**Product**
A stationary electric hydraulic scissor lift table that raises palletised goods to working height.

**Who needs it and why**
- Small workshops and warehouses where people now lift by hand or wait for a forklift.
- One operator works it, standing up to 3 m away.

**Targets**
- Lift up to 1000 kg on a 1200 x 800 mm pallet, with no overhang. Uneven loading follows EN 1570-1.
- Platform no higher than 350 mm when down, and at least 1600 mm when up.
- Floor space, drive included, within 1450 x 950 mm. Only cords and the operator's control may lie outside.
- Full rise under load in 45 s or less. Lowering never faster than 0.15 m/s.
- 100,000 full-load lifts: about 40 a day for ten years.
- At most 250 kg without oil, so that a small shop crane can set it down.

**Safety**
- A burst hose or a power cut must not drop the load.
- An obstacle under any edge must stop the descent.
- The empty table can be held up mechanically while someone works beneath it.

**Site**
- Dry and indoors, on a concrete floor with M12 anchors.
- 110 V, 60 Hz, single phase; NEMA 5-20 outlet on a 20 A breaker, within 4 m.

**Business**
- 500 a year.
- Middle of the market: cost matters, but so does a long working life.
- We are a general metalworking firm that cuts, forms, machines, welds and finishes. Outside suppliers offer castings, forgings, extrusions, plastics, springs, heat treatment, plating, hydraulics and electronics.

**Design reasoning**

**1600 mm of height from 1450 mm of floor**

The platform has to be low, short and still reach 1600 mm. I put the fixed pins 36 mm above the floor and 44 mm below the deck's top, so the scissors must supply 1520 mm. A single scissor can't: even an arm as long as the whole 1450 mm footprint, stood upright, falls short. Two stages of 1100 mm arms do it easily. At 5.87 degrees they give 36 + 44 + 2 x 1100 x sin 5.87 = 305 mm, and at 50.6 degrees 1780 mm. The deck is 1300 x 820 mm, which holds the pallet with 50 mm to spare at each end and 10 mm at each side.

The power pack could stand outside. Its tank, valve block and motor are about 445 mm long, so behind the table the length becomes 1745 mm. Beside it, the 200 mm wide tank alone makes 1020 mm. Both break the limit, so the pack lies in the base, between the inner arms, which are 380 mm apart.

**The first millimetres of lift**

A closed scissor is hardest to start. The rams push the upper inner frame away from the lower outer frame. If their pins lay on the frames' own centre lines, lift-off would take about 115 kN. I raise the head pin 66 mm off its line and drop the foot pin 8 mm. Now 1 mm of ram gives 5.4 mm of platform. The 1000 kg load needs 9.81 x 5.4 = 53 kN, and the moving structure about 8 kN more: 61 kN.

One ram or two? A single one in the middle bends the 380 mm head beam with 61 x 0.38 / 4 = 5.8 kN m. Two rams, each 70 mm from an arm, make it 30.5 x 0.07 = 2.1 kN m. I take two of 60 mm bore. Their 5655 mm² need 108 bar, about 117 with friction, so the relief valve is set to 125 bar and the oil side is built for 140.

The outlet sets the speed. A 1.1 kW motor draws about 15 A. A 1.6 cm³ pump gives 4.9 L/min, and 117 bar x 4.9 / 600 is 0.96 kW. With pump losses, lift-off takes the motor's full rating or slightly more, but the pressure falls as the table rises. The full 486 mm stroke takes 2.75 L, or 34 s.

**Where the rams bend the frames**

All arms are 80 x 40 mm S355 tube. The four that the rams push have 6 mm walls; the other four carry no ram thrust and stay at 4 mm, which saves about 14 kg. The worst place is the upper inner arm beside the head beam. There each arm sees about 3.8 kN m at rated lift-off. The 6 mm tube alone would work at about 170 N/mm², too much for welds that are cycled this often. Two 15 mm doublers inside each arm would bring it to about 110, which still falls just short of 100,000 lifts once a safety factor is counted. Two of 20 mm bring it to about 106.

The head beam is a 100 x 40 mm bar with a 15 mm haunch under each end, where the ram's offset twists it. The foot beam is a 100 x 60 x 8 mm tube, laid deep along the thrust.

The pins that join the frames are 30 mm. Long ones run right across at the lower crossing and at the joint at the roller end. At the other two joints a through pin would strike the rams or, closed, the motor's cowl, so each side gets a short pin. At the hinge-end joint a short pin carries 33.5 kN at relief pressure: 28 N/mm² on its two 20 mm bushes. I make these pins hardened, with greased bimetal bushes. The lightly loaded long pins run in dry bushes.

**Nothing may fall, and nobody may be caught**

A burst valve screws straight into each cylinder, so no hose or tube lies between it and the oil that holds the load. The lowering valve is closed without current, and a check valve holds the pump side. A compensated valve limits the return to 5 L/min.

A safety bar hangs on four sprung studs round the deck's underside. As it lifts, 30 degree ramps force two positive-opening switches open. They sit near the middle of the end rails, so that either long rail works both. The control board is to lock out descent until DOWN is released and pressed again.

Hold-down rails under the deck catch long nuts on the upper rollers' bolts, so a load beyond the deck hinges can't tip the deck off its rollers. For service, two props swing over from the lower rollers and bear on the base's end bar. Stowed, the near one also trips the upper limit switch.

**Making 500 a year**

This is too few for press tools, and the shapes suit cut stock. Sheet and plate pieces are laser-cut, and folded where needed; arms, beams and posts are sawn from tube and bar, and the arms' forks and holes milled. Bores that must line up are reamed after welding, and masked when the frames are powder coated. Pins, rollers and cylinder parts are turned, and the barrels honed after their bosses are welded on. The valve block is milled from 6061, as every cavity needs machining anyway. The safety rail is worth an extrusion die: 4.1 m a table makes 2 km a year. Its corner caps are moulded.

I buy the motor, pump, cartridge valves, burst valves, seals, bushes, bearings, switches, hand control, enclosures and the printed load sign.

**Building it up**

Doublers go into the upper inner arms before the bosses close the way. The lower stage is pinned first, then the cylinders, then the upper frames, and the stack is lowered onto the base. The power pack is wired on the bench and bolted in as a unit. The platform follows, then the cable up the far arms, then the safety bar, whose fingers are set to touch the switch rollers, and last the load sign.

**Against the brief**

- 1000 kg: not shown yet. By calculation it lifts off at about 117 bar, and the 125 bar relief is only 7% more. The friction in that figure is assumed and is to be tested; if it is higher, the relief valve must be set higher, within the oil side's 140 bar. EN 1570-1 uneven loads: to be tested.
- Pallet without overhang: met, 1300 x 820 mm.
- Heights: met, 305 mm (at most 350) and 1780 mm (at least 1600).
- Floor space: met, 1300 x 820 mm of 1450 x 950, with the drive inside.
- Rise: met by calculation, 34 s of 45.
- Lowering: met by calculation. It is fastest near the bottom: 5 L/min is 83,300 mm³/s, and 83,300 / 5655 x 5.4 = 80 mm/s, against 150.
- 100,000 lifts: not shown yet, and still to be tested. The upper inner arms' rib welds decide it. With 15 mm doublers I estimate 190,000 lifts there, but a factor of 1.25 on stress would leave about 97,000. The 20 mm ones raise the arm's second moment of area from 138 to 143.5 cm⁴, so the stress falls to 138 / 143.5 = 0.962 of that, and with the same factor the welds last 97,000 / 0.962³ = 109,000 lifts. That is 9% over, on an estimate: the stress and notch class at the weld toes must be worked out before release, and the rib reshaped if they fall short. A crack there could drop the load, so those welds still need a yearly look.
- 250 kg: missed. I estimate 289 kg dry. The thick arms, doublers and solid head beam are part of that weight, and I keep them for the welds' sake. A question for the buyer: can the shop crane take this? If not, the platform must be lifted in separately, then bolted on and its bar cable connected at the site. It weighs about 65 kg, which leaves 289 - 65 = 224 kg for the heavier lift.
- Burst hose and power cut: covered by the valves; closing to be tested. The burst valves' closing flow is still to be chosen: over the 2.5 L/min that each passes in lowering, and under 4.7, where the deck would reach 0.15 m/s.
- Obstacle: all four edges are guarded; stopping to be tested. Lifted at one long side, the bar has about 10 mm left after the switches are forced open, or 0.12 s at full speed.
- Holding up for service: met for the empty table only: the props stop it at about 1070 mm and carry about 3 kN each, or 3000 / (20 x 10) = 15 N/mm² in their holes. With the props out, the limit switch has no striker, and the rams' ends and the relief valve end the rise.
- Site: met, except that starting under full load on a 20 A breaker is to be tested. Four holes take M12 anchors, the mains cord is 4.9 m and the hand control's 3.7 m, enough to stand 3 m from the pack's end. Exposed steel is mostly painted or plated, which suits dry rooms.
- Cost: not costed; parts and labour must be priced at 500 a year.

One more trade-off: the short pins and rod eyes want grease every month.

One danger remains. With the table raised, the very edge over the hinges bears only about 8.5 kN before the lower rollers lift, so a full load must not be set down there. That edge lies 110 mm beyond the hinges, and 1000 kg tips the table only from 110 x 8.5 / 9.81 = 95 mm on, where almost half the pallet already hangs over. Rails over the lower rollers would strike the foot beam, and outside the arms the props leave hardly any room, so a sign on the end skirt there limits that edge to 500 kg. That is 500 x 9.81 = 4.9 kN, against the 8.5 kN that lift the rollers. The sign only warns: nothing in the table stops a heavier load from being set down there. So this stays open: the lower rollers need a hold-down that clears the foot beam, or the buyer must say whether such a load can ever come there.

design.py (build123d, millimetres) builds the pieces and their assembly, and ends with product, the parts list, where each made piece names the folder of its shop programs. Part 1 of 7:

FILE: design.py
"""Electric hydraulic double scissor lift table, 1000 kg. +x points to the power pack; side -1 is near, +1 far."""

import math

from build123d import *


SIDES = (-1, 1)
LOW = (Align.CENTER, Align.CENTER, Align.MIN)
HIGH = (Align.CENTER, Align.CENTER, Align.MAX)
CLEAR = {3: 3.4, 4: 4.5, 5: 5.5, 6: 6.6, 8: 9, 10: 11, 12: 12.2}  # screw holes; M12 is a close fit
PITCH = {3: 0.5, 4: 0.7, 5: 0.8, 6: 1, 8: 1.25, 10: 1.5, 12: 1.75, 16: 2}
TAP_DRILL = {3: 2.5, 4: 3.3, 5: 4.2, 6: 5, 8: 6.8, 10: 8.5, 12: 10.2, 16: 14}
PRESS_NUTS = {3: (4.2, 6.3, 1.5), 4: (5.4, 7.9, 2)}  # hole, diameter, height
DRILL_POINT = math.tan(math.radians(20)) / 2  # of a 140 degree drill, in diameters
FIT = 0.05  # taken off shafts that run or slip
VENT_D, VENT_AT = 4, 30  # in tubes that are welded shut
# Welds are listed as joins, without their beads

# Linkage
CLOSED_H, PAYLOAD = 305, 1000
ARM_PITCH, ANGLE, TOP_ANGLE = 1100, 49, 50.6  # between end pins; slope of the arms as drawn, and at full height
HALF = ARM_PITCH / 2
PIVOT_X, PIVOT_Z, PIVOT_DROP = 540, 36, 44  # fixed pins: place, above the floor, below the deck's top
INNER_Y, OUTER_Y = 210, 260

# Base
BASE_L, BASE_W, BASE_H, BASE_T = 1250, 640, 52, 6
RAIL_W, RAIL_R = 120, 8
FLAT_W, FLAT_X = 105, 297
ANCHOR_D = 14
ANCHORS = ((-573, 250), (-250, 218), (470, 270))  # the rollers park over the first pair; the others take M12 anchors with heads
POST_L, POST_W, POST_WALL, POST_R = 30, 50, 2.5, 5
POST_CAP_T, POST_CAP_OVER, POST_RELIEF = 8, 1, 6
END_POST, CORNER_POST = (-590, 127), (594, 288)
HINGE_L, HINGE_W, HINGE_NOSE = 45, 30, 23
SWITCH_HOLES_X, SWITCH_HOLES_Z = (-175, -125, -25, 25), 24

# Scissors; places on a frame are (along the pins' line, above it) from the crossing
ARM_H, ARM_W, ARM_R = 80, 40, 6
ARM_WALL = 4
HEAVY_WALL, HEAVY_R = 6, 8  # of the four arms that the rams push
FORK_W, FORK_DEPTH, FORK_TOP, FORK_R = 33, 36, 28, 6  # milled between the walls of every arm, from its foot pin
ARM_SKEW = 1  # between the pins' line and the tube
ARM_NOSE, ARM_TAPER, ARM_HEEL = 22, 80, 5  # foot end: radius, length of the cuts below and above
ARM_OVER, ARM_CHAMFER = 30, 34  # stage end
BOSS_D, BOSS_L = 45, 44
BOSS_BEVEL = 5  # round the heavy arms' stage bosses, which are welded through both walls and ground flush outside
SHIM_D, SHIM_T = 42, 1.5  # DIN 988, greased; picked to leave each joint of the welded frames 0.5 of end play
PIN_D, PIN_SPIGOT, PIN_FLOAT, PIN_TAP, PIN_LEAD = 30, 20, 2, 20, 1.5
BUSH_D, BUSH_L = 34, 20  # ISO 3547
GREASE_WAY, GREASE_TAP, GREASE_HOLE = 36, 7, 3  # in the short pins: depths from the nipple's seat, and the cross hole
KEEPER_T, KEEPER_R, KEEPER_TAIL, KEEPER_REACH = 6, 23, 12, 37
KEEPERS_AT, KEEPER_BOSS_D = (KEEPER_REACH, HALF - KEEPER_REACH), 16
WASHER_D, WASHER_T = 60, 4
CROSS_TUBE_D, CROSS_TUBE_WALL = 54, 4
TIE_D, TIE_WALL, LOWER_TIE, UPPER_TIE = 20, 2.5, (-475, -10), (-445, 31)
FOOT_BEAM_H, FOOT_BEAM_R, FOOT_BEAM_AT = 60, 12, (-485, 5)
FOOT_BEAM_W, FOOT_BEAM_WALL = 100, 8  # EN 10210 tube, lying deep along the rams' thrust
FOOT_LUG_SADDLE, FOOT_FLAG_TURN = 4, 110
HEAD_BEAM_W, HEAD_BEAM_T, HEAD_BEAM_AT = 100, 40, (333, 35)
HAUNCH_L, HAUNCH_T, HAUNCH_MITRE = 70, 15, 60  # under the head beam's ends
RIB_L, RIB_H, RIB_T, RIB_AT = 150, 25, 10, 350
DOUBLER_AT, DOUBLER_W, DOUBLER_TIP, DOUBLER_T = (30, 190, 340, 500), 26, 10, 20  # start, full width from and to, end
DOUBLERS_Z, PLUG_WELD_D, PLUG_WELD_PITCH, PLUG_WELDS = (-22, 22), 12, 55, 9
LUG_T, LUG_GAP, FOOT_LUG_R, HEAD_LUG_R = 12, 42, 24, 28
HEAD_LUG_HEEL, HEAD_LUG_CREST, HEAD_LUG_TOE = (268, 6), (349, 88), 374
HEAD_PIN = (208, 66)
FOOT_PIN = (-403, -8)
ROLLER_D, ROLLER_W = 60, 31
SLEEVE_D, SLEEVE_L, END_BUSH_D = 20, FORK_W - 2 * FIT, 23  # ISO 3547 bush
PROP_L, PROP_TAIL, PROP_W, PROP_T, PROP_GAP, PROP_DROOP = 176, 26, 40, 10, 7, 4
PROP_FLOAT, PROP_PLAY = 1.5, 0.5  # along and across the journal, for hot-rolled, powder coated plate
PROP_BUSH_L, PROP_COLLAR, PROP_WASHER_T, STOW_AT = PROP_GAP + PROP_T + PROP_FLOAT, 28, 2.5, (155, -8)
STOW_BOLT_L = 25  # tightened on the prop, with its tip through a hole in the arm's wall

# Cylinders; heights count from the foot pin, depths from the rod eye
CYLINDER_Y, BARREL_D, BORE, ROD_D = 120, 73, 60, 40
CHROME = 0.025  # on the rod, which is drawn as ground
CAP_Z, BARREL_Z, FLOOR_Z, TANG_R, TANG_W, WELD_BEVEL = 25, 33, 40, 30, 40, 3
GLAND_Z, THREAD_Z, BARREL_TOP, GLAND_TOP = 568.5, 586, 599, 608
GLAND_THREAD, GLAND_PITCH, RELIEF_W, RELIEF_DEPTH = 64, 1.5, 3, 1.2  # M64 x 1.5
GLAND_RING_Z, ROD_SEAL_Z, WIPER_Z, SPANNER_D = 574, 589, 601, 5
SEAL_D, SEAL_H, SEAL_LIP, SEAL_GROOVE = 50, 7, 0.7, 8
WIPER_D, WIPER_H, WIPER_NECK = 48, 5, 45
CORD, CORD_GROOVE, CORD_DEPTH = 2.65, 3.6, 2.1  # ISO 3601 O-rings
PORT_Z, PORT_SEAT, PORT_D, PORT_L, PORT_THREAD, PORT_BORE = 48, 34, 24, 14, 16, 5  # M16 x 1.5
DRAIN_Z, DRAIN_SEAT, DRAIN_SPOT, BONDED_SEAL_T = 563, 36, 11, 1.5
ROD_DEPTH, PISTON_D, PISTON_L, PISTON_SEAT, PISTON_RECESS = 602, BORE - 0.4, 30, 25, 7
PISTON_SEAL_Z, PISTON_RING_Z, BAND_Z, BAND_D, BAND_H, BAND_GROOVE = 11, 22, 22, 57, 5.4, 5.6
CLIP_T, CLIP_GROOVE, CLIP_PLAY = 1.2, 23.9, 0.1  # DIN 471
EYE_R, EYE_W, EYE_FLAT = 34, 30, 30
EYE_BEARING_D, EYE_BEARING_W, EYE_RING_W = 42, 20, 16  # ISO 12240 GE25
NIPPLE_SEAT, NIPPLE_SPOT = 33, 10
EYE_CLIP_T, EYE_CLIP_GROOVE = 1.75, 44.5  # DIN 472
CYLINDER_PIN_D, CYLINDER_PIN_L, CYLINDER_PIN_SPIGOT, FOOT_BUSH_D = 25, 71, 16, 28
FLAG_T, FLAG_R, FLAG_TAIL, FLAG_REACH = 4, 15, 9, 33
OIL_TUBE_D, OIL_TUBE_R, OIL_TUBE_Y, OIL_TUBE_RISE, OIL_TUBE_LEAN = 10, 20, 58, 140, 7  # from the ports up to the tee
TUBE_CLIP_AT, TUBE_CLIP_W, TUBE_CLIP_T, CLIP_BOSS_D, CLIP_BOSS_SEAT = 110, 12, 2, 16, 35.5  # DIN 3016, so far above the port
OIL_TUBE_WALL, TEE_ARM, ELBOW_ARM, TEE_TAIL = 1.5, 22, 24, 62
TUBE_SOCKET, UNION_THREAD_L, CONE_D, CONE_SLOPE = 7, 11, 12.3, math.tan(math.radians(12))  # ISO 8434-1 size 10L, M16 x 1.5
HOSE_D, HOSE_L, FERRULE_D, FERRULE_L = 14, 600, 17, 32  # over its spiral guard; its length is between the ferrules
BARE_HOSE_D = 12.2  # DN6 SAE 100R7, 190 bar, least bend radius 32
GUIDE_D, GUIDE_R, GUIDE_LEG, GUIDE_Y, GUIDE_LEAN = 6, 21, 17, 53, 40  # the hoses' hoop on the cross tube
DRAIN_HOSE_D, DRAIN_SWING, PUSH_IN_D, PUSH_IN_L, PUSH_IN_RISE = 6, -8, 10, 18, 11
STRAP_W, STRAP_T, STRAP_Z = 3.6, 1.1, 350  # cable ties
RETURN_STRAP_Z, RETURN_TURN = 290, 25  # where the drain hose to the tank lies on the far barrel

# Platform and safety bar; depths count from the deck's top
DECK_L, DECK_W, SKIRT_H, DECK_R = 1300, 820, 62, 8
DECK_T = 4
EYEBOLT_HOLE, LIFTING_X, LIFTING_THREAD, LIFTING_HOLE = 22, 598, 16, 16.5
LIFTING_BOSS_D, LIFTING_BOSS_L = 35, 16
STIFFENER_W, STIFFENER_H, STIFFENER_WALL, STIFFENER_R = 30, 40, 2, 4
STIFFENER_Y, CROSS_RIB_X = (60, 332), 85
NOTCH_D, NOTCH_AT = 25, 9  # in the stiffeners' ends, where the safety bar rises
HINGE_PAD_X, HINGE_PAD_T = (500, 570), 12
TRACK_W, TRACK_T, TRACK_Y = 50, 10, 215
HOLD_DOWN_X, HOLD_DOWN_Y, HOLD_DOWN_H, HOLD_DOWN_LIP, HOLD_DOWN_T = (-560, -138), 128, 56, 38, 3
LONG_NUT_FLATS, LONG_NUT_L = 19, 36  # DIN 6334, on the upper rollers' bolts
BAR_INSET, BAR_TOP, BAR_H, BAR_W, BAR_WALL, BAR_CORNER = 7, 58, 60, 12, 2, 15
BEAD_H, BEAD_OUT = 15, 4
CAP_OVER, CAP_WALL, CAP_DRAFT, CAP_PLAY, CAP_FILLET = 0.5, 2, 1, 0.2, 0.8  # corner caps
BAR_LIP, BAR_LIFT = 8, 20
JOINER_T, JOINER_H, JOINER_LONG, JOINER_SHORT = 5, 40, 120, 50  # legs from the bar's corner
FIXING_T, FIXING_L, FIXING_H, FIXING_PITCH, FIXING_REACH = 3, 50, 25, 30, 36
LOCK_AT, FIXING_DROP, BAR_SCREW_DROP = 36, 11, 23.5  # from the bar's corner, and from its top
STUD_AT, STUD_D, STUD_L, STUD_THREAD, STUD_HOLE = (90, 32), 16, 87, 18, 10  # from the bar's corner
SPRING_D, SPRING_WIRE, SPRING_FREE, SPRING_COILS, BUFFER_D, BUFFER_T = 20, 1.2, 75, 10, 24, 4
BAR_SWITCH_X, BAR_SWITCH_DROP, BAR_SWITCH_PITCH = 594, 40, 20  # between its screws
BAR_SWITCH_W, BAR_SWITCH_H, BAR_SWITCH_L, BAR_SWITCH_FRONT, BAR_SWITCH_NOSE = 16, 30, 50, 8, 18
PLUNGER_D, PLUNGER_ROLLER_R, PLUNGER_STROKE = 9, 5.5, 6.5
FINGER_W, FINGER_T, FINGER_FOOT, FINGER_RAMP, FINGER_SLOPE = 18, 3, 101, 18, 30
FINGER_THROW = 4.5  # of the plunger, which parts the contact by force at 3; the bar floats 1 on its studs
FINGER_PITCH, FINGER_SETTING = 16, 3  # between its bolts; up or down in its slot
BAR_OUTLET_D, BAR_OUTLET_L = 9, 5  # of its moulded-in lead
PAD_L, PAD_H, PAD_T = 52, 36, 5
SIGN_L, SIGN_H, SIGN_T = 360, 40, 0.5  # the load limit of the edge over the hinges, on its end skirt

# Power pack; its origin is the middle of the motor's flange
PACK_AT = (315, -10, 95)
PLATE_X, PLATE_W, PLATE_T = (280, 585), 330, 5
PLATE_BOLTS_X, PLATE_BOLTS_Y = (293, 573), 146
BLOCK_W, BLOCK_T, BLOCK_BOLTS, BLOCK_FEET = 120, 44, 100, 82
MOTOR_SPIGOT, MOTOR_RECESS, PUMP_PILOT, NECK_SPIGOT_L, NECK_LEAD = 80, 3.5, 32, 12, 2
FLANGE_TAP, BLOCK_TAP, PLUG_TAP, PLUG_DRILL = 12.5, 20, 10, (7, 12)  # depths of the M6, the M8 and M10, and the M8 x 1 threads
PASSAGE_D, RISER_D, RISER_Y, SIDE_PORT, VALVE_Z, SOLENOID_Z = 6, 8, 26, 44, -10, 28
CAVITY_THREAD, CAVITY_CORE, CAVITY_NOSE, CAVITY_FLOOR = (19.05, 12.5), (17.5, 20), (12.7, 29), (12.4, 29.5)  # size 08 cavity, 3/4-16 UNF: diameter, depth
CAVITY_SEAT, CAVITY_LEAD = (20.6, 15), (14.4, 30)  # its cones for the O-rings, at the mouth (SAE J1926) and into the nose's bore: diameter, slope
CARTRIDGE_UNDERCUT = (16.7, 3)  # for the O-ring under the hexagon
SEAT_D, SEAT_DEPTH, POPPET_D, POPPET_L, ARMATURE_L, POPPET_LIFT = 5, 18.5, 7.5, 16, 50, 4
NECK_RING_DEPTH, NOSE_RING_DEPTH, RETURN_Y, BARB_L = 1.1, 24, 43, 18
PILOT_L, PILOT_RING_Z, PILOT_LEAD = 9, 5.5, (33.5, 20)  # the pump's pilot, its O-ring, and the block's lead-in for it: diameter, slope
BANJO_STEM, BANJO_TAIL, BANJO_BEND, BANJO_ROLL, BANJO_SWING = 44, 46, 66, 12, 8
OUTLET_TAP, OUTLET_DRILL, BANJO_H, BANJO_BORE, SEALING_RING_T = 12.5, (11.8, 19.5), 14, 13.3, 2
G14, G38, G12 = 13.16, 16.66, 20.96  # ISO 228 pipe threads
UNF16, G14_PITCH, G12_PITCH, PORT_PITCH = 1.588, 1.337, 1.814, 1.5
PUMP_L, PUMP_SPLIT, PUMP_BOLTS, PUMP_DOWELS = 65, 30, ((-20, -30), (22, 12)), ((22, -30), (-22, 10))
SUCTION, SUCTION_D, DOWEL_D, DOWEL_L = (11, VALVE_Z), 10, 5, 16
PUMP_TEETH, PUMP_MODULE, PUMP_FLANK, PUMP_GEAR_W, PUMP_BACKLASH = 16, 1.25, 25, 10.2, 0.1  # 1.6 cm3 a turn
PUMP_BUSH_D, PUMP_BUSH_L, COVER_SEAL = 14, 15, (48, 38, 2, 1.5)  # the seal: length, width, band, thickness
PUMP_SHAFT_D, SHAFT_SEAL_D, SHAFT_SEAL_W = 12, 22, 5  # DIN 3760
COUPLING_D, COUPLING_L, COUPLING_X, DRIVE_TANG, DRIVE_SLOT = 26, 32, -13, 6, 10
MOTOR_FLANGE_T, MOTOR_CORE, MOTOR_FINS, MOTOR_L = 10, 130, 152, 172
COWL_X, COWL_END, COWL_D = 152, 233, 160
TERMINAL_X, TERMINAL_OUT, TERMINAL_H, TERMINAL_GLAND = (3, 168), 148, 110, (-112, -8)
TERMINAL_SEAT, TERMINAL_SEAM, TERMINAL_WALL = MOTOR_FINS / 2 + 6, 14, 3
TERMINAL_TONGUE, COVER_SCREWS = 26, ((102, -44), (102, 44))  # the gland stays in the box when the cover comes off
MOTOR_POLES_X, MOTOR_POLE_PITCH, MOTOR_BOARD_H = 112, 14, 14
COIL_L, COIL_PLUG_Z, COIL_PLUG_W, COIL_PLUG_H, COIL_OUTLET_Z, COIL_OUTLET_L = 38, 32, 28, 30, 18, 18
BLADE_PITCH, BLADE_W, BLADE_T, BLADE_L = 18, 6, 0.8, 11  # EN 175301-803 form A
TANK_L, TANK_W, TANK_Z, TANK_FRONT, TANK_T = 135, 200, (-81, 69), -76, 2
NECK_D, NECK_FLARE, TANK_FLANGE_T = 108, 0.8, 5
TANK_DRAIN_AT, TANK_DRAIN_HOLE, FILLER_HOLE = (-50, -62), 17, 22
FILLER_AT, FILLER_L, FILLER_W, FILLER_T, FILLER_DRAIN = (-110, -78), 56, 34, 10, 30
STRAINER_D, STRAINER_GAP = 36, 4  # it draws from so far over the tank's floor
DIPSTICK_L, DIPSTICK_MARKS = 90, (70, 78)  # full and low, with the table on its props
TANK_OIL = 3.4  # litres with the table down and the lines full

# Electrics
BRACKET_X, BRACKET_T, BRACKET_TOP = (332, 578), 4, 150
BOX_AT, BOX_L, BOX_H, BOX_DEEP, LID_DEEP, BOX_WALL = (457, 100, 90), 200, 120, 51, 11, 3
BOX_EARS, LID_SCREWS, GLAND_REACH = (220, 64), (93, 106), 8
SMALL_GLANDS, LARGE_GLANDS = ((15, 22), (15, -37), (39, -22)), ((39, 37), (15, -7), (39, 7))  # (out from the bracket, up), staggered for a socket spanner
GLAND_PLAY, GLAND_NUT_T = 0.3, 3
GEAR_PLATE_L, GEAR_PLATE_H, GEAR_PLATE_T, GEAR_PLATE_UP, GEAR_PLATE_SCREWS = 180, 94, 2, 7, (170, 84)
TRANSFORMER_X, CONTACTOR_X, GEAR_PITCH = -64, -12, 78  # they and the board leave a gutter for the cores at the glands
EARTH_AT, MOTOR_EARTH_AT, BOND_AT = (-38, -40), (-32, 40), (-44, 40)  # a screw for each earth wire
BOND_GLAND, FRAME_EARTH = (24, -39), (335, 178)
RING_T, RING_KNEE, RING_L, RING_BARREL, RING_LIFT, LOCK_WASHER_T = 1, 5, 13, 9, 45, 0.9  # ring terminals; those in the boxes are bent up
EARTH_BOSS_D, EARTH_BOSS_L = 16, 14
WINDING_POLES, CONTACTOR_POLES = (8, 27, 44), (10, 22, 36)  # screw terminals: pitch, y of both rows, height
WINDING_ENTRY, POWER_ENTRY, TAP_ENTRY = (32, 39), (29, 22), (29, 29)  # y and height of their mouths; the contactor's poles clamp at two levels
BOARD_X, BOARD_L, BOARD_H, BOARD_T, BOARD_R, BOARD_HOLES, STANDOFF_L = 45, 64, 92, 1.6, 2, (44, 84), 10
BOARD_TERMINALS = {"mains": (-8, -28, 4), "secondary": (-27, 30, 2), "contactor": (-27, -13, 2), "valve": (27, -14, 2),
                   "hand control": (27, 1, 4), "safety bar": (27, 16, 2), "limit": (27, 27, 2)}  # x, y, poles
MAINS_PITCH, MAINS_TERMINAL_H = 7.62, 22  # a screw plug for 110 V; the 24 V cores go into push-in clamps
SENSOR_AT, SENSOR_D, SENSOR_W, SENSOR_WINDOW = (-12, 9), 23.8, 11.1, 9.5  # current transformer
POWER_CABLE_D, PENDANT_CABLE_D, LEAD_D, SMALL_GLAND_H, LARGE_GLAND_H = 9, 8, 5, 22, 25
JACKET_OVER = 4  # a jacket reaches so far past its gland into the box
TIE_BASES_X, TIE_BASE_UP, TIE_BASE_W, TIE_BASE_H = (36, 26), 33, 19, 4.5  # on the box's long walls, for the cord's cores and the motor's
CABLE_CLIP_W, CABLE_CLIP_T, CABLE_CLIP_R, CABLE_CLIP_REACH = 12, 1.6, 4.8, 11.5  # DIN 3016
WELD_STUD_L, WELD_FLANGE_D, WELD_FLANGE_T = 12, 6.5, 1  # ISO 13918 PT M5, welded on before the powder coat
OVER_FLANGE, STUD_WASHER_T = WELD_FLANGE_D + 0.5, 1  # the hole in what is nutted to it
GROMMET_HOLE, GROMMET_BORE, GROMMET_D, GROMMET_LIP = 12, 8, 16, 2  # in the middle cross ribs
JUNCTION_X, JUNCTION_L, JUNCTION_W, JUNCTION_DEEP, JUNCTION_EARS = 430, 100, 68, 29, 116  # under the deck
JUNCTION_SCREWS, JUNCTION_GLAND_Y, JUNCTION_GLAND_Z = (88, 56), 15, 16
STRIP_L, STRIP_H, STRIP_PITCH, STRIP_ENTRY, STRIP_SCREWS, STRIP_UP = 28, 17, 10, 6, 38, 7  # its terminal strip
EDGE_CLIP_L, EDGE_CLIP_W, EDGE_CLIP_T, EDGE_CLIP_ASIDE, CABLE_RISE = 16, 10, 1.2, 8, 5
LIMIT_X, LIMIT_L, LIMIT_W, LIMIT_Z, LIMIT_PITCH, LIMIT_SCREWS_Z = -56, 38, 20, (34, 80), 22, 74
LIMIT_ROD_Y, LIMIT_ROD_Z, LIMIT_ROD_D, LIMIT_ROD_L = -294, 90, 5, 95
LIMIT_REST = 13  # the rod is set to lean so far; it trips 18 degrees further on, at full height
LIMIT_BRACKET_T, LIMIT_STRAP_Z = 4, (15, 48)
LIMIT_SETTING = (-3, 5)  # along the slots; 1 toward +x gives 2 more height
LIMIT_CABLE_Y, LIMIT_CLIPS_X, LIMIT_CABLE_X, LIMIT_CLIPS_Y = -298, (220, 365, 510), 608, (-210, -80)  # along the near rail, then the end bar
COIL_CABLE_Y, COIL_CLIPS_X = 89, (355, 500)  # between the motor and the box's bracket
LINK_CLIPS_X, BAR_CLIP_X = (-410, -265, 230), 590  # under the deck, and under its far middle stiffener
HANK_X, HANK_Y, HANK_R = 1420, {-1: -155, 1: 125}, {-1: 78, 1: 112}  # the spare length of the hand control's cord and the mains cord, each in two straps
HANK_WIDE, HANK_HIGH, CORD_STRAP_W, CORD_STRAP_T = 3, 2, 20, 1.5  # turns side by side, and layers
PENDANT_AT, PLUG_AT = (1300, -250), (1320, 255)  # on the floor
PENDANT_H, BUTTONS_X, BUTTON_D, BUTTON_STROKE = 50, {"stop": 78, "up": 128, "down": 174}, 22, 4


def swung(along, above, angle):
    """x and z of a place on a frame that rises toward +x at that angle."""
    c, s = math.cos(math.radians(angle)), math.sin(math.radians(angle))
    return along * c - above * s, along * s + above * c


def cylinder_ends(angle):
    """x and z of the foot pin and of the rod eye with the arms at that angle."""
    run, rise = swung(HALF, 0, angle)
    foot, head = swung(*FOOT_PIN, angle), swung(*HEAD_PIN, -angle)
    return (PIVOT_X - run + foot[0], PIVOT_Z + rise + foot[1]), (PIVOT_X - run + head[0], PIVOT_Z + 3 * rise + head[1])


SPAN, RISE = swung(ARM_PITCH, 0, ANGLE)
HEIGHT = PIVOT_Z + 2 * RISE + PIVOT_DROP
CLOSED_ANGLE = math.degrees(math.asin((CLOSED_H - PIVOT_Z - PIVOT_DROP) / 2 / ARM_PITCH))
FOOT, HEAD = cylinder_ends(ANGLE)
CYLINDER_L = math.dist(FOOT, HEAD)
CYLINDER_LEAN = math.degrees(math.atan2(HEAD[0] - FOOT[0], HEAD[1] - FOOT[1]))
STROKE_IN = math.dist(*cylinder_ends(CLOSED_ANGLE)) - CYLINDER_L  # the deck lands on the posts, with the pistons 5 off the cylinders' floors
STROKE_OUT = GLAND_Z + ROD_DEPTH - PISTON_L - CYLINDER_L  # the pistons meet the glands, 7 past full height
INNER_CLEAR, OUTER_CLEAR, OUTER_FACE = 2 * INNER_Y - ARM_W, 2 * OUTER_Y - ARM_W, OUTER_Y + ARM_W / 2
SHORT_PIN_L = OUTER_FACE - INNER_CLEAR / 2 + PIN_FLOAT
GREASE_Z = PIN_FLOAT + BOSS_L / 2 - SHORT_PIN_L
POST_H = CLOSED_H - DECK_T - POST_CAP_T - BASE_T
BAR_X, BAR_Y = DECK_L / 2 - BAR_INSET, DECK_W / 2 - BAR_INSET
JOINER_FACE, HANGER_DROP = BAR_W - BAR_WALL, BAR_TOP + FIXING_DROP
FINGER_Y = STIFFENER_Y[0] - (STIFFENER_W + BAR_SWITCH_W) / 2 - PAD_T
PLUNGER_REACH = BAR_X - BAR_W - FINGER_T + FINGER_THROW - PLUNGER_ROLLER_R - BAR_SWITCH_X  # from the switch's screws to its roller's axle
FINGER_DROP = BAR_SWITCH_DROP + FINGER_THROW / math.tan(math.radians(FINGER_SLOPE)) + (PLUNGER_ROLLER_R + FINGER_T) * math.tan(math.radians(FINGER_SLOPE / 2))  # to its knee
STIFFENER_L, SIDE_BAY, MIDDLE_BAY = DECK_L - 2 * DECK_T, STIFFENER_Y[1] - STIFFENER_Y[0] - STIFFENER_W, 2 * STIFFENER_Y[0] - STIFFENER_W
TRACK_L = DECK_L / 2 - DECK_T - CROSS_RIB_X - STIFFENER_W / 2
END_FLAT_X = BASE_L / 2 - BASE_T - FLAT_W / 2
PLATE_TOP = BASE_T + PLATE_T
BLOCK_DROP = PACK_AT[2] - PLATE_TOP
NECK_BORE, NECK_L = NECK_D - 2 * TANK_T, TANK_T - TANK_FRONT - BLOCK_T
PUMP_SHAFTS = ((0, 0), (0, -PUMP_TEETH * PUMP_MODULE))
BLOCK_FEET_AT = [(PACK_AT[0] - BLOCK_T / 2, PACK_AT[1] + s * BLOCK_FEET / 2) for s in SIDES]


# ---------------------------------------------------------------- stock shapes


def ring(outside, inside, length, edge=0):
    """A round tube that stands on z = 0."""
    with BuildPart() as part:
        with BuildSketch():
            Circle(outside / 2)
            Circle(inside / 2, mode=Mode.SUBTRACT)
        extrude(amount=length)
        if edge:
            chamfer(part.edges().filter_by(GeomType.CIRCLE), edge)
    return part.part


def box_tube(width, height, wall, radius, length):
    """A rectangular tube that stands on z = 0."""
    with BuildPart() as part:
        with BuildSketch():
            RectangleRounded(width, height, radius)
            RectangleRounded(width - 2 * wall, height - 2 * wall, radius - wall, mode=Mode.SUBTRACT)
        extrude(amount=length)
    return part.part


def vented(tube, height):
    """The tube with a hole through its wall at -y."""
    with BuildPart() as part:
        add(tube)
        with Locations(Location((0, -height / 2, VENT_AT), (90, 0, 0))):
            Hole(VENT_D / 2, height / 2)
    return part.part


def plate(length, width, thickness, radius=0, holes=()):
    """A flat piece that lies on z = 0, with holes (x, y, diameter)."""
    with BuildPart() as part:
        with BuildSketch() as outline:
            Rectangle(length, width)
            if radius:
                fillet(outline.vertices(), radius)
            for x, y, d in holes:
                with Locations((x, y)):
                    Circle(d / 2, mode=Mode.SUBTRACT)
        extrude(amount=thickness)
    return part.part


def folded_angle(length, height, reach, thickness):
    """Sheet with one square bend. Its outer corner lies on the x axis; one leg hangs down, and the other runs along +y."""
    with BuildPart() as angle:
        with BuildSketch(Plane.YZ) as section:
            Polygon((0, 0), (0, -height), (thickness, -height), (thickness, -thickness), (reach, -thickness), (reach, 0), align=None)
            fillet(section.vertices().sort_by_distance((thickness, -thickness))[0], thickness)
            fillet(section.vertices().sort_by_distance((0, 0))[0], 2 * thickness)
        extrude(amount=length / 2, both=True)
    return angle.part


def turned(*profile):
    """A profile of (radius, z) revolved about z."""
    with BuildPart() as part:
        with BuildSketch(Plane.XZ):
            Polygon(*profile, align=None)
        revolve(axis=Axis.Z)
    return part.part


def hexagon(flats, height, z=0):
    """A hexagon with chamfered corners that stands on z."""
    r, edge = flats / 2, flats * 0.06
    with BuildPart() as part:
        with BuildSketch(Plane.XY.offset(z)):
            RegularPolygon(r, 6, major_radius=False)
        extrude(amount=height)
        add(turned((0, z), (0.98 * r, z), (1.16 * r, z + edge), (1.16 * r, z + height - edge), (0.98 * r, z + height), (0, z + height)), mode=Mode.INTERSECT)
    return part.part


def stepped_hole(*steps, point=True):
    """The room that a hole of (diameter, depth) steps takes, from z = 0 down."""
    tops = [0, *[depth for _, depth in steps]]
    walls = [(d / 2, -z) for (d, depth), top in zip(steps, tops) for z in (top, depth)]
    return turned((0, 0), *walls, (0, -tops[-1] - point * DRILL_POINT * steps[-1][0]))


def tap_drill_depth(d, depth, pitches=3):
    return depth + pitches * PITCH[d]


def blind_thread(d, depth, pitches=3):
    """A tapped hole, drilled so many pitches deeper."""
    return stepped_hole((d, depth), (TAP_DRILL[d], tap_drill_depth(d, depth, pitches)))


def corners(length, width, *more):
    return [(a * length / 2, b * width / 2, *more) for a in SIDES for b in SIDES]


def tangent(centre, radius, point, hand):
    """Where a line from the point touches the circle; hand 1 lies anticlockwise of the point."""
    a = math.atan2(point[1] - centre[1], point[0] - centre[0]) + hand * math.acos(radius / math.dist(centre, point))
    return centre[0] + radius * math.cos(a), centre[1] + radius * math.sin(a)


# ---------------------------------------------------------------- base


def side_rail(side):
    """Folded angle; its flange is the rollers' track. The origin lies under the lip's outer face."""
    with BuildPart() as rail:
        with BuildSketch(Plane.YZ) as section:
            Polygon(*[(-side * y, z) for y, z in ((0, 0), (RAIL_W, 0), (RAIL_W, BASE_T), (BASE_T, BASE_T), (BASE_T, BASE_H), (0, BASE_H))], align=None)
            fillet(section.vertices().sort_by_distance((-side * BASE_T, BASE_T))[0], RAIL_R)
            fillet(section.vertices().sort_by_distance((0, 0))[0], RAIL_R + BASE_T)
        extrude(amount=BASE_L / 2 - BASE_T, both=True)
        with Locations(*[(x, side * (y - BASE_W / 2)) for x, y in ANCHORS]):
            Hole(ANCHOR_D / 2)
        if side < 0:
            with Locations(Plane.XZ), Locations(*[(x, SWITCH_HOLES_Z) for x in SWITCH_HOLES_X]):
                Hole(6 / 2, BASE_T)  # M6, for the limit switch's bracket
    return rail.part


def make_near_side_rail():
    return side_rail(-1)


def make_far_side_rail():
    return side_rail(1)


def make_end_bar():
    with BuildPart() as bar:
        with BuildSketch(Plane.YZ) as outline:
            Rectangle(BASE_W, BASE_H, align=(Align.CENTER, Align.MIN))
            fillet(outline.vertices().group_by(Axis.Y)[0], RAIL_R + BASE_T)
        extrude(amount=BASE_T / 2, both=True)
    return bar.part


def make_end_flat():
    return plate(FLAT_W, BASE_W - 2 * RAIL_W, BASE_T)


def make_pack_end_flat():
    x = PLATE_BOLTS_X[1] - END_FLAT_X
    return plate(FLAT_W, BASE_W - 2 * RAIL_W, BASE_T, holes=[(x, s * PLATE_BOLTS_Y, 8) for s in SIDES])  # M8


def make_cross_flat():
    tapped = [(PLATE_BOLTS_X[0] - FLAT_X, s * PLATE_BOLTS_Y, 8) for s in SIDES]  # M8
    heads = [(x - FLAT_X, y, 22) for x, y in BLOCK_FEET_AT]  # room for the valve block's screws
    return plate(FLAT_W, BASE_W - 2 * RAIL_W, BASE_T, holes=tapped + heads)


def make_earth_boss():
    return ring(EARTH_BOSS_D, 6, EARTH_BOSS_L)  # M6


def make_end_post():
    return box_tube(POST_L, POST_W, POST_WALL, POST_R, POST_H)


def make_corner_post():
    with BuildPart() as post:
        add(make_end_post())
        with BuildSketch(Plane.YZ):  # clears the side rail's bend
            Polygon((POST_W / 2 - POST_RELIEF, 0), (POST_W / 2, 0), (POST_W / 2, POST_RELIEF), align=None)
        extrude(amount=POST_L, both=True, mode=Mode.SUBTRACT)
    return post.part


def make_post_cap():
    return plate(POST_L + 2 * POST_CAP_OVER, POST_W + 2 * POST_CAP_OVER, POST_CAP_T, 3, [(0, 0, 10)])  # M10, for a transport eyebolt


def hinge_block(stand):
    """The origin is the pin; the welded face lies that far below it."""
    with BuildPart() as block:
        with BuildSketch(Plane.XZ):
            with Locations((0, HINGE_NOSE)):
                Rectangle(HINGE_L, stand + HINGE_NOSE, align=(Align.CENTER, Align.MAX))
            Circle(END_BUSH_D / 2, mode=Mode.SUBTRACT)
        extrude(amount=HINGE_W / 2, both=True)
    return block.part


def make_base_hinge_block():
    return hinge_block(PIVOT_Z - BASE_T)


# ---------------------------------------------------------------- scissors


def arm_outline():
    """A round nose at the foot end; at the stage end, the corner further from the pin is cut off."""
    foot, end, top = swung(-HALF, 0, ARM_SKEW), HALF + ARM_OVER, ARM_H / 2
    taper, heel = (ARM_TAPER - HALF, -top), (ARM_HEEL - HALF, top)
    with BuildSketch() as outline:
        with BuildLine():
            below, above = tangent(foot, ARM_NOSE, taper, -1), tangent(foot, ARM_NOSE, heel, 1)
            Polyline(below, taper, (end - ARM_CHAMFER, -top), (end, ARM_CHAMFER - top), (end, top), heel, above)
            ThreePointArc(above, (foot[0] - ARM_NOSE, foot[1]), below)
        make_face()
    return outline.sketch


PIN_HOLES = [(-HALF, 0, CLEAR[12]), (0, 0, BOSS_D), (HALF, 0, BOSS_D)]  # along the pins' line, above it, diameter
KEEPER_HOLES = [(at, 0, KEEPER_BOSS_D) for at in KEEPERS_AT]
STOW_RUN, STOW_RISE = swung(*STOW_AT, -PROP_DROOP)
STOW_CATCH = STOW_BOLT_L - PROP_GAP - PROP_T
STOW_HOLE = (STOW_RUN - HALF, STOW_RISE + (CLEAR[10] - 10) / 2, CLEAR[10])  # the prop's bolt rests on its lower side


def arm(holes=(), wall=ARM_WALL, radius=ARM_R):
    """The foot end lies at -x and its track below. holes: those beside the pins'."""
    with BuildPart() as tube:
        with BuildSketch(Plane.YZ):
            RectangleRounded(ARM_W, ARM_H, radius)
            RectangleRounded(ARM_W - 2 * wall, ARM_H - 2 * wall, radius - wall, mode=Mode.SUBTRACT)
        extrude(amount=HALF + ARM_OVER, both=True)
        with BuildSketch(Plane.XZ):
            add(arm_outline())
            for along, above, d in (*PIN_HOLES, *holes):
                with Locations(swung(along, above, ARM_SKEW)):
                    Circle(d / 2, mode=Mode.SUBTRACT)
        extrude(amount=ARM_W, both=True, mode=Mode.INTERSECT)
        with BuildSketch(Plane.YZ.offset(FORK_DEPTH - HALF)), Locations((0, FORK_TOP)):
            RectangleRounded(FORK_W, ARM_H, FORK_R, align=(Align.CENTER, Align.MAX))
        extrude(amount=-ARM_H, mode=Mode.SUBTRACT)
    return tube.part


def heavy_arm(holes=()):
    """Of thicker tube: the rams bend it hardest as the table lifts off."""
    x, z = swung(HALF, 0, ARM_SKEW)
    with BuildPart() as tube:
        add(arm(holes, HEAVY_WALL, HEAVY_R))
        with Locations(*[Location((x, s * ARM_W / 2, z), (-90 * s, 0, 0)) for s in SIDES]):
            CounterSinkHole(BOSS_D / 2, BOSS_D / 2 + BOSS_BEVEL, HEAVY_WALL, 90)
    return tube.part


def make_inner_arm():
    return arm()


def make_lower_outer_arm():
    return heavy_arm([*KEEPER_HOLES, STOW_HOLE])


PLUG_WELDS_AT = [((DOUBLER_AT[0] + DOUBLER_AT[-1]) / 2 + (k - (PLUG_WELDS - 1) / 2) * PLUG_WELD_PITCH, z) for z in DOUBLERS_Z for k in range(PLUG_WELDS)]


def make_upper_inner_arm():
    with BuildPart() as tube:
        add(heavy_arm())
        with Locations(Plane.XZ.offset(ARM_W / 2)), Locations(*PLUG_WELDS_AT):
            Hole(PLUG_WELD_D / 2, ARM_W / 2)
    return tube.part


def make_outer_arm():
    return arm(KEEPER_HOLES)


def make_keeper_boss():
    """Welded through both walls, and tapped from its top."""
    with BuildPart() as boss:
        Cylinder(KEEPER_BOSS_D / 2, ARM_W, align=HIGH)
        CounterBoreHole(TAP_DRILL[8] / 2, 8 / 2, PIN_TAP)  # M8
    return boss.part


def make_bush_boss():
    return ring(BOSS_D, BUSH_D, BOSS_L, 0.8)


def make_pin_boss():
    return ring(BOSS_D, PIN_D, BOSS_L, 0.8)


def make_cross_tube():
    return ring(CROSS_TUBE_D, CROSS_TUBE_D - 2 * CROSS_TUBE_WALL, INNER_CLEAR)


def make_hose_guide():
    """Hoop of round bar that keeps both hoses between the rams; it stands on z = 0."""
    with BuildPart() as hoop:
        with BuildLine(Plane.YZ):
            for s in SIDES:
                Line((s * GUIDE_R, 0), (s * GUIDE_R, GUIDE_LEG))
            CenterArc((0, GUIDE_LEG), GUIDE_R, 0, 180)
        with BuildSketch(), Locations((0, GUIDE_R)):
            Circle(GUIDE_D / 2)
        sweep()
    return hoop.part


def make_lower_tie():
    return vented(ring(TIE_D, TIE_D - 2 * TIE_WALL, INNER_CLEAR), TIE_D)


def make_upper_tie():
    return vented(ring(TIE_D, TIE_D - 2 * TIE_WALL, OUTER_CLEAR), TIE_D)


def make_foot_beam():
    return vented(box_tube(FOOT_BEAM_W, FOOT_BEAM_H, FOOT_BEAM_WALL, FOOT_BEAM_R, OUTER_CLEAR), FOOT_BEAM_H)


def make_head_beam():
    return plate(HEAD_BEAM_W, INNER_CLEAR, HEAD_BEAM_T)


def make_beam_haunch():
    """Welded all round under the head beam, where a ram twists it. Its square end, on y = 0, meets the arm."""
    run = HAUNCH_T / 2 * math.tan(math.radians(HAUNCH_MITRE))
    with BuildPart() as haunch:
        with BuildSketch(Plane.YZ):
            Polygon((0, 0), (0, -HAUNCH_T), (HAUNCH_L - run, -HAUNCH_T), (HAUNCH_L + run, 0), align=None)
        extrude(amount=HEAD_BEAM_W / 2, both=True)
    return haunch.part

def make_arm_doubler():
    """Two lie inside each upper inner arm, widest where the rams bend it most. The straight edge, on y = 0, is plug-welded through the wall and ground flush."""
    start, first, last, end = DOUBLER_AT
    with BuildPart() as doubler:
        with BuildSketch():
            Polygon((start, 0), (end, 0), (end, DOUBLER_TIP), (last, DOUBLER_W), (first, DOUBLER_W), (start, DOUBLER_TIP), align=None)
        extrude(amount=DOUBLER_T / 2, both=True)
    return doubler.part


def make_arm_rib():
    """Stands flush with the arm's inner face; the weld fills the groove over the tube's corner, and its toes at both ends are ground smooth."""
    return plate(RIB_L, RIB_T, RIB_H)


def make_foot_lug():
    """The origin is the pin. It reaches round the beam's corners, so that the ram's thrust goes into both side walls."""
    x, z = FOOT_BEAM_AT[0] - FOOT_PIN[0], FOOT_BEAM_AT[1] - FOOT_PIN[1]
    tips = [(x + FOOT_BEAM_W / 2 - FOOT_LUG_SADDLE, z + s * FOOT_BEAM_H / 2) for s in SIDES]
    crest = (0, tips[1][1])
    with BuildPart() as lug:
        with BuildSketch(Plane.XZ):
            with BuildLine():
                below, above = tangent((0, 0), FOOT_LUG_R, tips[0], 1), tangent((0, 0), FOOT_LUG_R, crest, -1)
                Polyline(above, crest, *tips[::-1], below)
                ThreePointArc(below, (FOOT_LUG_R, 0), above)
            make_face()
            with Locations((x, z)):
                RectangleRounded(FOOT_BEAM_W, FOOT_BEAM_H, FOOT_BEAM_R, mode=Mode.SUBTRACT)
            Circle(CYLINDER_PIN_D / 2, mode=Mode.SUBTRACT)
            with Locations(swung(FLAG_REACH, 0, FOOT_FLAG_TURN)):
                Circle(8 / 2, mode=Mode.SUBTRACT)  # M8
        extrude(amount=LUG_T / 2, both=True)
    return lug.part


def make_head_lug():
    """The origin is the pin; the notch sits on the head beam's upper edge."""
    back, top = HEAD_BEAM_AT[0] - HEAD_BEAM_W / 2, HEAD_BEAM_AT[1] + HEAD_BEAM_T / 2
    points = [(x - HEAD_PIN[0], z - HEAD_PIN[1]) for x, z in (HEAD_LUG_HEEL, (back, HEAD_LUG_HEEL[1]), (back, top), (HEAD_LUG_TOE, top), HEAD_LUG_CREST)]
    with BuildPart() as lug:
        with BuildSketch(Plane.XZ):
            with BuildLine():
                below, above = tangent((0, 0), HEAD_LUG_R, points[0], -1), tangent((0, 0), HEAD_LUG_R, points[-1], 1)
                Polyline(below, *points, above)
                ThreePointArc(above, (-HEAD_LUG_R, 0), below)
            make_face()
            Circle(CYLINDER_PIN_D / 2, mode=Mode.SUBTRACT)
            with Locations((FLAG_REACH, 0)):
                Circle(8 / 2, mode=Mode.SUBTRACT)  # M8
        extrude(amount=LUG_T / 2, both=True)
    return lug.part


def pin(d, length, spigot_d, spigot_l, tap=0):
    """The shoulder lies on z = 0; the spigot above it is welded into the keeper."""
    with BuildPart() as part:
        Cylinder((d - FIT) / 2, length, align=HIGH)
        chamfer(part.edges().sort_by(Axis.Z)[0], PIN_LEAD)
        Cylinder(spigot_d / 2, spigot_l, align=LOW)
        chamfer(part.edges().sort_by(Axis.Z)[-1], 1)
        if tap:
            with Locations(Location((0, 0, -length), (180, 0, 0))):
                add(blind_thread(8, tap), mode=Mode.SUBTRACT)
    return part.part


def make_long_pin():
    return pin(PIN_D, 2 * OUTER_FACE + PIN_FLOAT, PIN_SPIGOT, KEEPER_T, PIN_TAP)


def make_short_pin():
    """Its journal is hardened. Grease runs from the spigot to the gap between the two bushes."""
    with BuildPart() as part:
        add(pin(PIN_D, SHORT_PIN_L, PIN_SPIGOT, KEEPER_T, PIN_TAP))
        with Locations((0, 0, KEEPER_T)):
            add(stepped_hole((6, GREASE_TAP), (TAP_DRILL[6], GREASE_WAY)), mode=Mode.SUBTRACT)  # M6
        with Locations(Location((0, 0, -SHORT_PIN_L), (180, 0, 0))):
            add(stepped_hole((TAP_DRILL[8], SHORT_PIN_L + KEEPER_T - GREASE_WAY)), mode=Mode.SUBTRACT)
        with Locations(Plane.XZ), Locations((0, GREASE_Z)):
            Hole(GREASE_HOLE / 2)
    return part.part


def make_pin_nipple():
    """DIN 3405 A"""
    with BuildPart() as nipple:
        add(shank(6, 6))
        add(hexagon(7, 3))
        with Locations((0, 0, 3)):
            CounterSinkHole(1, 2.5, 2, 120)
    return nipple.part


def make_cylinder_pin():
    return pin(CYLINDER_PIN_D, CYLINDER_PIN_L, CYLINDER_PIN_SPIGOT, FLAG_T)


def pear(radius, tail, reach):
    """The outline round a large circle on the origin and a small one on +x."""
    apex = (reach * radius / (radius - tail), 0)
    with BuildSketch() as outline:
        with BuildLine():
            big = ThreePointArc(tangent((0, 0), radius, apex, 1), (-radius, 0), tangent((0, 0), radius, apex, -1))
            small = ThreePointArc(tangent((reach, 0), tail, apex, -1), (reach + tail, 0), tangent((reach, 0), tail, apex, 1))
            Line(big @ 1, small @ 0)
            Line(small @ 1, big @ 0)
        make_face()
    return outline.sketch


def keeper(radius, tail, reach, thickness, spigot_d):
    """Plate that stops a pin from turning."""
    with BuildPart() as part:
        with BuildSketch():
            add(pear(radius, tail, reach))
            Circle(spigot_d / 2, mode=Mode.SUBTRACT)
            with Locations((reach, 0)):
                Circle(CLEAR[8] / 2, mode=Mode.SUBTRACT)
        extrude(amount=thickness)
    return part.part


def make_pin_keeper():
    return keeper(KEEPER_R, KEEPER_TAIL, KEEPER_REACH, KEEPER_T, PIN_SPIGOT)


def make_cylinder_pin_keeper():
    return keeper(FLAG_R, FLAG_TAIL, FLAG_REACH, FLAG_T, CYLINDER_PIN_SPIGOT)


def make_pin_end_plate():
    return ring(WASHER_D, CLEAR[8], WASHER_T)


def make_roller():
    return ring(ROLLER_D, END_BUSH_D, ROLLER_W, 1)


def make_pivot_sleeve():
    return ring(SLEEVE_D - FIT, CLEAR[12], SLEEVE_L, 0.4)


def make_prop():
    """Swung over, it bears on the base's end bar and holds the empty table up."""
    with BuildPart() as prop:
        with BuildSketch(Plane.XZ) as outline:
            with Locations((-PROP_TAIL, 0)):
                Rectangle(PROP_TAIL + PROP_L, PROP_W, align=(Align.MIN, Align.CENTER))
            chamfer(outline.vertices().group_by(Axis.X)[0], PROP_W / 4)
            Circle(SLEEVE_D / 2, mode=Mode.SUBTRACT)
            with Locations(STOW_AT):
                Circle(10 / 2, mode=Mode.SUBTRACT)  # M10
        extrude(amount=PROP_T / 2, both=True)
    return prop.part


def make_prop_bush():
    with BuildPart() as bush:
        Cylinder(PROP_COLLAR / 2, PROP_GAP, align=LOW)
        Cylinder((SLEEVE_D - PROP_PLAY) / 2, PROP_BUSH_L, align=LOW)
        chamfer(bush.edges().sort_by(Axis.Z)[-1], 0.4)
        Hole(CLEAR[12] / 2)
    return bush.part


# ---------------------------------------------------------------- cylinders


RELIEF_Z = THREAD_Z - 1 - RELIEF_W
SEAL_LEAD = ((BORE / 2 + 1, RELIEF_Z), (BORE / 2, RELIEF_Z - 4))
ROD_GROUND = ROD_D - FIT - 2 * CHROME
CLIP_Z = PISTON_RECESS - CLIP_T - CLIP_PLAY - ROD_DEPTH


def make_barrel():
    """The origin is the foot pin; both ports face +y."""
    outside, inside, thread = BARREL_D / 2, BORE / 2, GLAND_THREAD / 2
    with BuildPart() as barrel:
        add(turned((inside, BARREL_Z), (outside - WELD_BEVEL, BARREL_Z), (outside, BARREL_Z + WELD_BEVEL), (outside, BARREL_TOP - 0.5), (outside - 0.5, BARREL_TOP),
                   (thread + 0.3, BARREL_TOP), (thread, BARREL_TOP - 0.3), (thread, RELIEF_Z), *SEAL_LEAD))
        with Locations((0, 0, RELIEF_Z)):
            Cylinder(thread + 0.2, RELIEF_W, align=LOW, mode=Mode.SUBTRACT)
        for z, seat, spot, d in ((PORT_Z, PORT_SEAT, PORT_D, PORT_BORE), (DRAIN_Z, DRAIN_SEAT, DRAIN_SPOT, 5)):  # pressure port; M5 drain
            with Locations(Location((0, seat, z), (-90, 0, 0))):
                Cylinder(spot / 2, 5, align=LOW, mode=Mode.SUBTRACT)
                Hole(d / 2, 10)
        with Locations(Location((0, CLIP_BOSS_SEAT, PORT_Z + TUBE_CLIP_AT), (-90, 0, 0))):
            Cylinder(CLIP_BOSS_D / 2, 5, align=LOW, mode=Mode.SUBTRACT)
    return barrel.part


def cylinder_base_blank():
    """As turned: spigot, flange and ball end."""
    outside, spigot = BARREL_D / 2, (BORE - FIT) / 2
    with BuildPart() as blank:
        with BuildSketch(Plane.XZ):
            with BuildLine():
                RadiusArc((TANG_R, 0), (0, -TANG_R), TANG_R)
                Polyline((0, -TANG_R), (0, FLOOR_Z), (spigot - 1, FLOOR_Z), (spigot, FLOOR_Z - 1), (spigot, BARREL_Z), (outside - WELD_BEVEL, BARREL_Z),
                         (outside, BARREL_Z - WELD_BEVEL), (outside, CAP_Z + 1), (outside - 1, CAP_Z), (TANG_R, CAP_Z), (TANG_R, 0))
            make_face()
        revolve(axis=Axis.Z)
    return blank.part


def make_cylinder_base():
    with BuildPart() as base:
        add(cylinder_base_blank())
        with Locations(*[(0, s * (TANG_W + TANG_R) / 2, CAP_Z) for s in SIDES]):
            Box(BARREL_D, TANG_R, CAP_Z + TANG_R, align=HIGH, mode=Mode.SUBTRACT)
        with Locations(Plane.XZ):
            Hole(FOOT_BUSH_D / 2)
    return base.part


def make_port_boss():
    with BuildPart() as boss:
        add(ring(PORT_D, PORT_THREAD, PORT_L))  # M16 x 1.5
        chamfer(boss.edges().filter_by(GeomType.CIRCLE).group_by(SortBy.RADIUS)[-1], 0.4)
    return boss.part


def make_cylinder_gland():
    """The origin is the foot pin."""
    outside, spigot, thread, guide = BARREL_D / 2, (BORE - FIT) / 2, GLAND_THREAD / 2, ROD_D / 2
    with BuildPart() as gland:
        add(turned((guide + 1, GLAND_Z), (spigot - 1, GLAND_Z), (spigot, GLAND_Z + 2), (spigot, THREAD_Z), (thread - RELIEF_DEPTH, THREAD_Z), (thread, THREAD_Z + RELIEF_DEPTH),
                   (thread, BARREL_TOP), (outside - 1, BARREL_TOP), (outside, BARREL_TOP + 1), (outside, GLAND_TOP - 1.5), (outside - 1.5, GLAND_TOP),
                   (WIPER_NECK / 2 + 0.4, GLAND_TOP), (WIPER_NECK / 2, GLAND_TOP - 0.4), (WIPER_NECK / 2, WIPER_Z), (guide, WIPER_Z), (guide, GLAND_Z + 1)))
        for z, d, h in ((GLAND_RING_Z - CORD_GROOVE / 2, BORE - 2 * CORD_DEPTH, CORD_GROOVE), (BARREL_TOP - RELIEF_W, GLAND_THREAD - 2 * RELIEF_DEPTH, RELIEF_W)):
            with Locations((0, 0, z)):
                add(ring(BARREL_D, d, h), mode=Mode.SUBTRACT)
        for z, d, h in ((ROD_SEAL_Z, SEAL_D, SEAL_GROOVE), (WIPER_Z, WIPER_D, WIPER_H)):
            with Locations((0, 0, z)):
                Cylinder(d / 2, h, align=LOW, mode=Mode.SUBTRACT)
        with Locations((0, 0, GLAND_TOP)), PolarLocations(BORE / 2, 2, 90):
            Hole(SPANNER_D / 2, SPANNER_D)  # for a pin spanner
    return gland.part


def make_wiper():
    """Its foot is caught in the gland's groove, and its lip stands out of it."""
    foot, neck, rod = WIPER_D / 2, WIPER_NECK / 2, ROD_GROUND / 2
    return turned((rod + 0.5, 0), (foot, 0), (foot, WIPER_H), (neck, WIPER_H), (rod + 0.8, WIPER_H + 3), (rod, WIPER_H + 3), (rod, WIPER_H + 1), (rod + 0.5, WIPER_H - 1))


def make_piston_rod():
    """The origin is the eye's centre."""
    with BuildPart() as rod:
        r, seat, shoulder = ROD_GROUND / 2, (PISTON_SEAT - FIT) / 2, PISTON_L - ROD_DEPTH
        add(turned((0, -ROD_DEPTH), (seat - 0.7, -ROD_DEPTH), (seat, 2 - ROD_DEPTH), (seat, shoulder), (r - 1.5, shoulder), (r, shoulder + 4),
                   (r, -EYE_FLAT - 5), (EYE_W / 2, -EYE_FLAT), (0, -EYE_FLAT)))
        with Locations((0, 0, CLIP_Z)):
            add(ring(ROD_D, CLIP_GROOVE, CLIP_T + CLIP_PLAY), mode=Mode.SUBTRACT)
    return rod.part


def make_rod_eye():
    with BuildPart() as eye:
        with BuildSketch(Plane.XZ):
            Circle(EYE_R)
            Circle(EYE_BEARING_D / 2, mode=Mode.SUBTRACT)
        extrude(amount=EYE_W / 2, both=True)
        chamfer(eye.edges().filter_by(GeomType.CIRCLE), 1)
        split(bisect_by=Plane.XY.offset(-EYE_FLAT))
        with Locations(Rot(90, 0, 0), Rot(-90, 0, 0)), Locations((0, 0, EYE_RING_W / 2)):
            Cylinder(EYE_CLIP_GROOVE / 2, EYE_CLIP_T + CLIP_PLAY, align=LOW, mode=Mode.SUBTRACT)
        with Locations(Plane.YZ.offset(NIPPLE_SEAT)):
            Cylinder(NIPPLE_SPOT / 2, 2, align=LOW, mode=Mode.SUBTRACT)
            Hole(6 / 2, EYE_R / 2)  # M6, for the grease nipple
    return eye.part


def make_eye_bearing():
    """GE25: the ball stands out of its outer ring."""
    half = [(CYLINDER_PIN_D / 2, EYE_BEARING_W / 2 - 0.5), (CYLINDER_PIN_D / 2 + 0.5, EYE_BEARING_W / 2), (14.7, EYE_BEARING_W / 2), (15.8, EYE_RING_W / 2),
            (EYE_BEARING_D / 2 - 0.6, EYE_RING_W / 2), (EYE_BEARING_D / 2, EYE_RING_W / 2 - 0.6)]
    return turned(*half, *[(r, -z) for r, z in half[::-1]])


def make_eye_circlip():
    with BuildPart() as clip:
        with BuildSketch():
            Circle(EYE_CLIP_GROOVE / 2)
            Circle(EYE_CLIP_GROOVE / 2 - 4, mode=Mode.SUBTRACT)
            Rectangle(EYE_CLIP_GROOVE, 12, align=(Align.MIN, Align.CENTER), mode=Mode.SUBTRACT)
        extrude(amount=EYE_CLIP_T)
    return clip.part


def u_cup(groove_d, running_d):
    """Its lips point down, toward the oil, and are drawn free."""
    seat, face = groove_d / 2, running_d / 2
    way = math.copysign(1, face - seat)
    return turned((seat, 0), (seat + 1.5 * way, 0), ((seat + face) / 2, 1.5), (face - 1.2 * way, 0), (face, 0), (face + SEAL_LIP * way, 1),
                  (face + SEAL_LIP * way, 4), (face, 6), (face, SEAL_H), (seat, SEAL_H))


def make_eye_spacer():
    return ring(CYLINDER_PIN_D + 5, CYLINDER_PIN_D + 0.5, (LUG_GAP - EYE_BEARING_W) / 2 - 0.3)
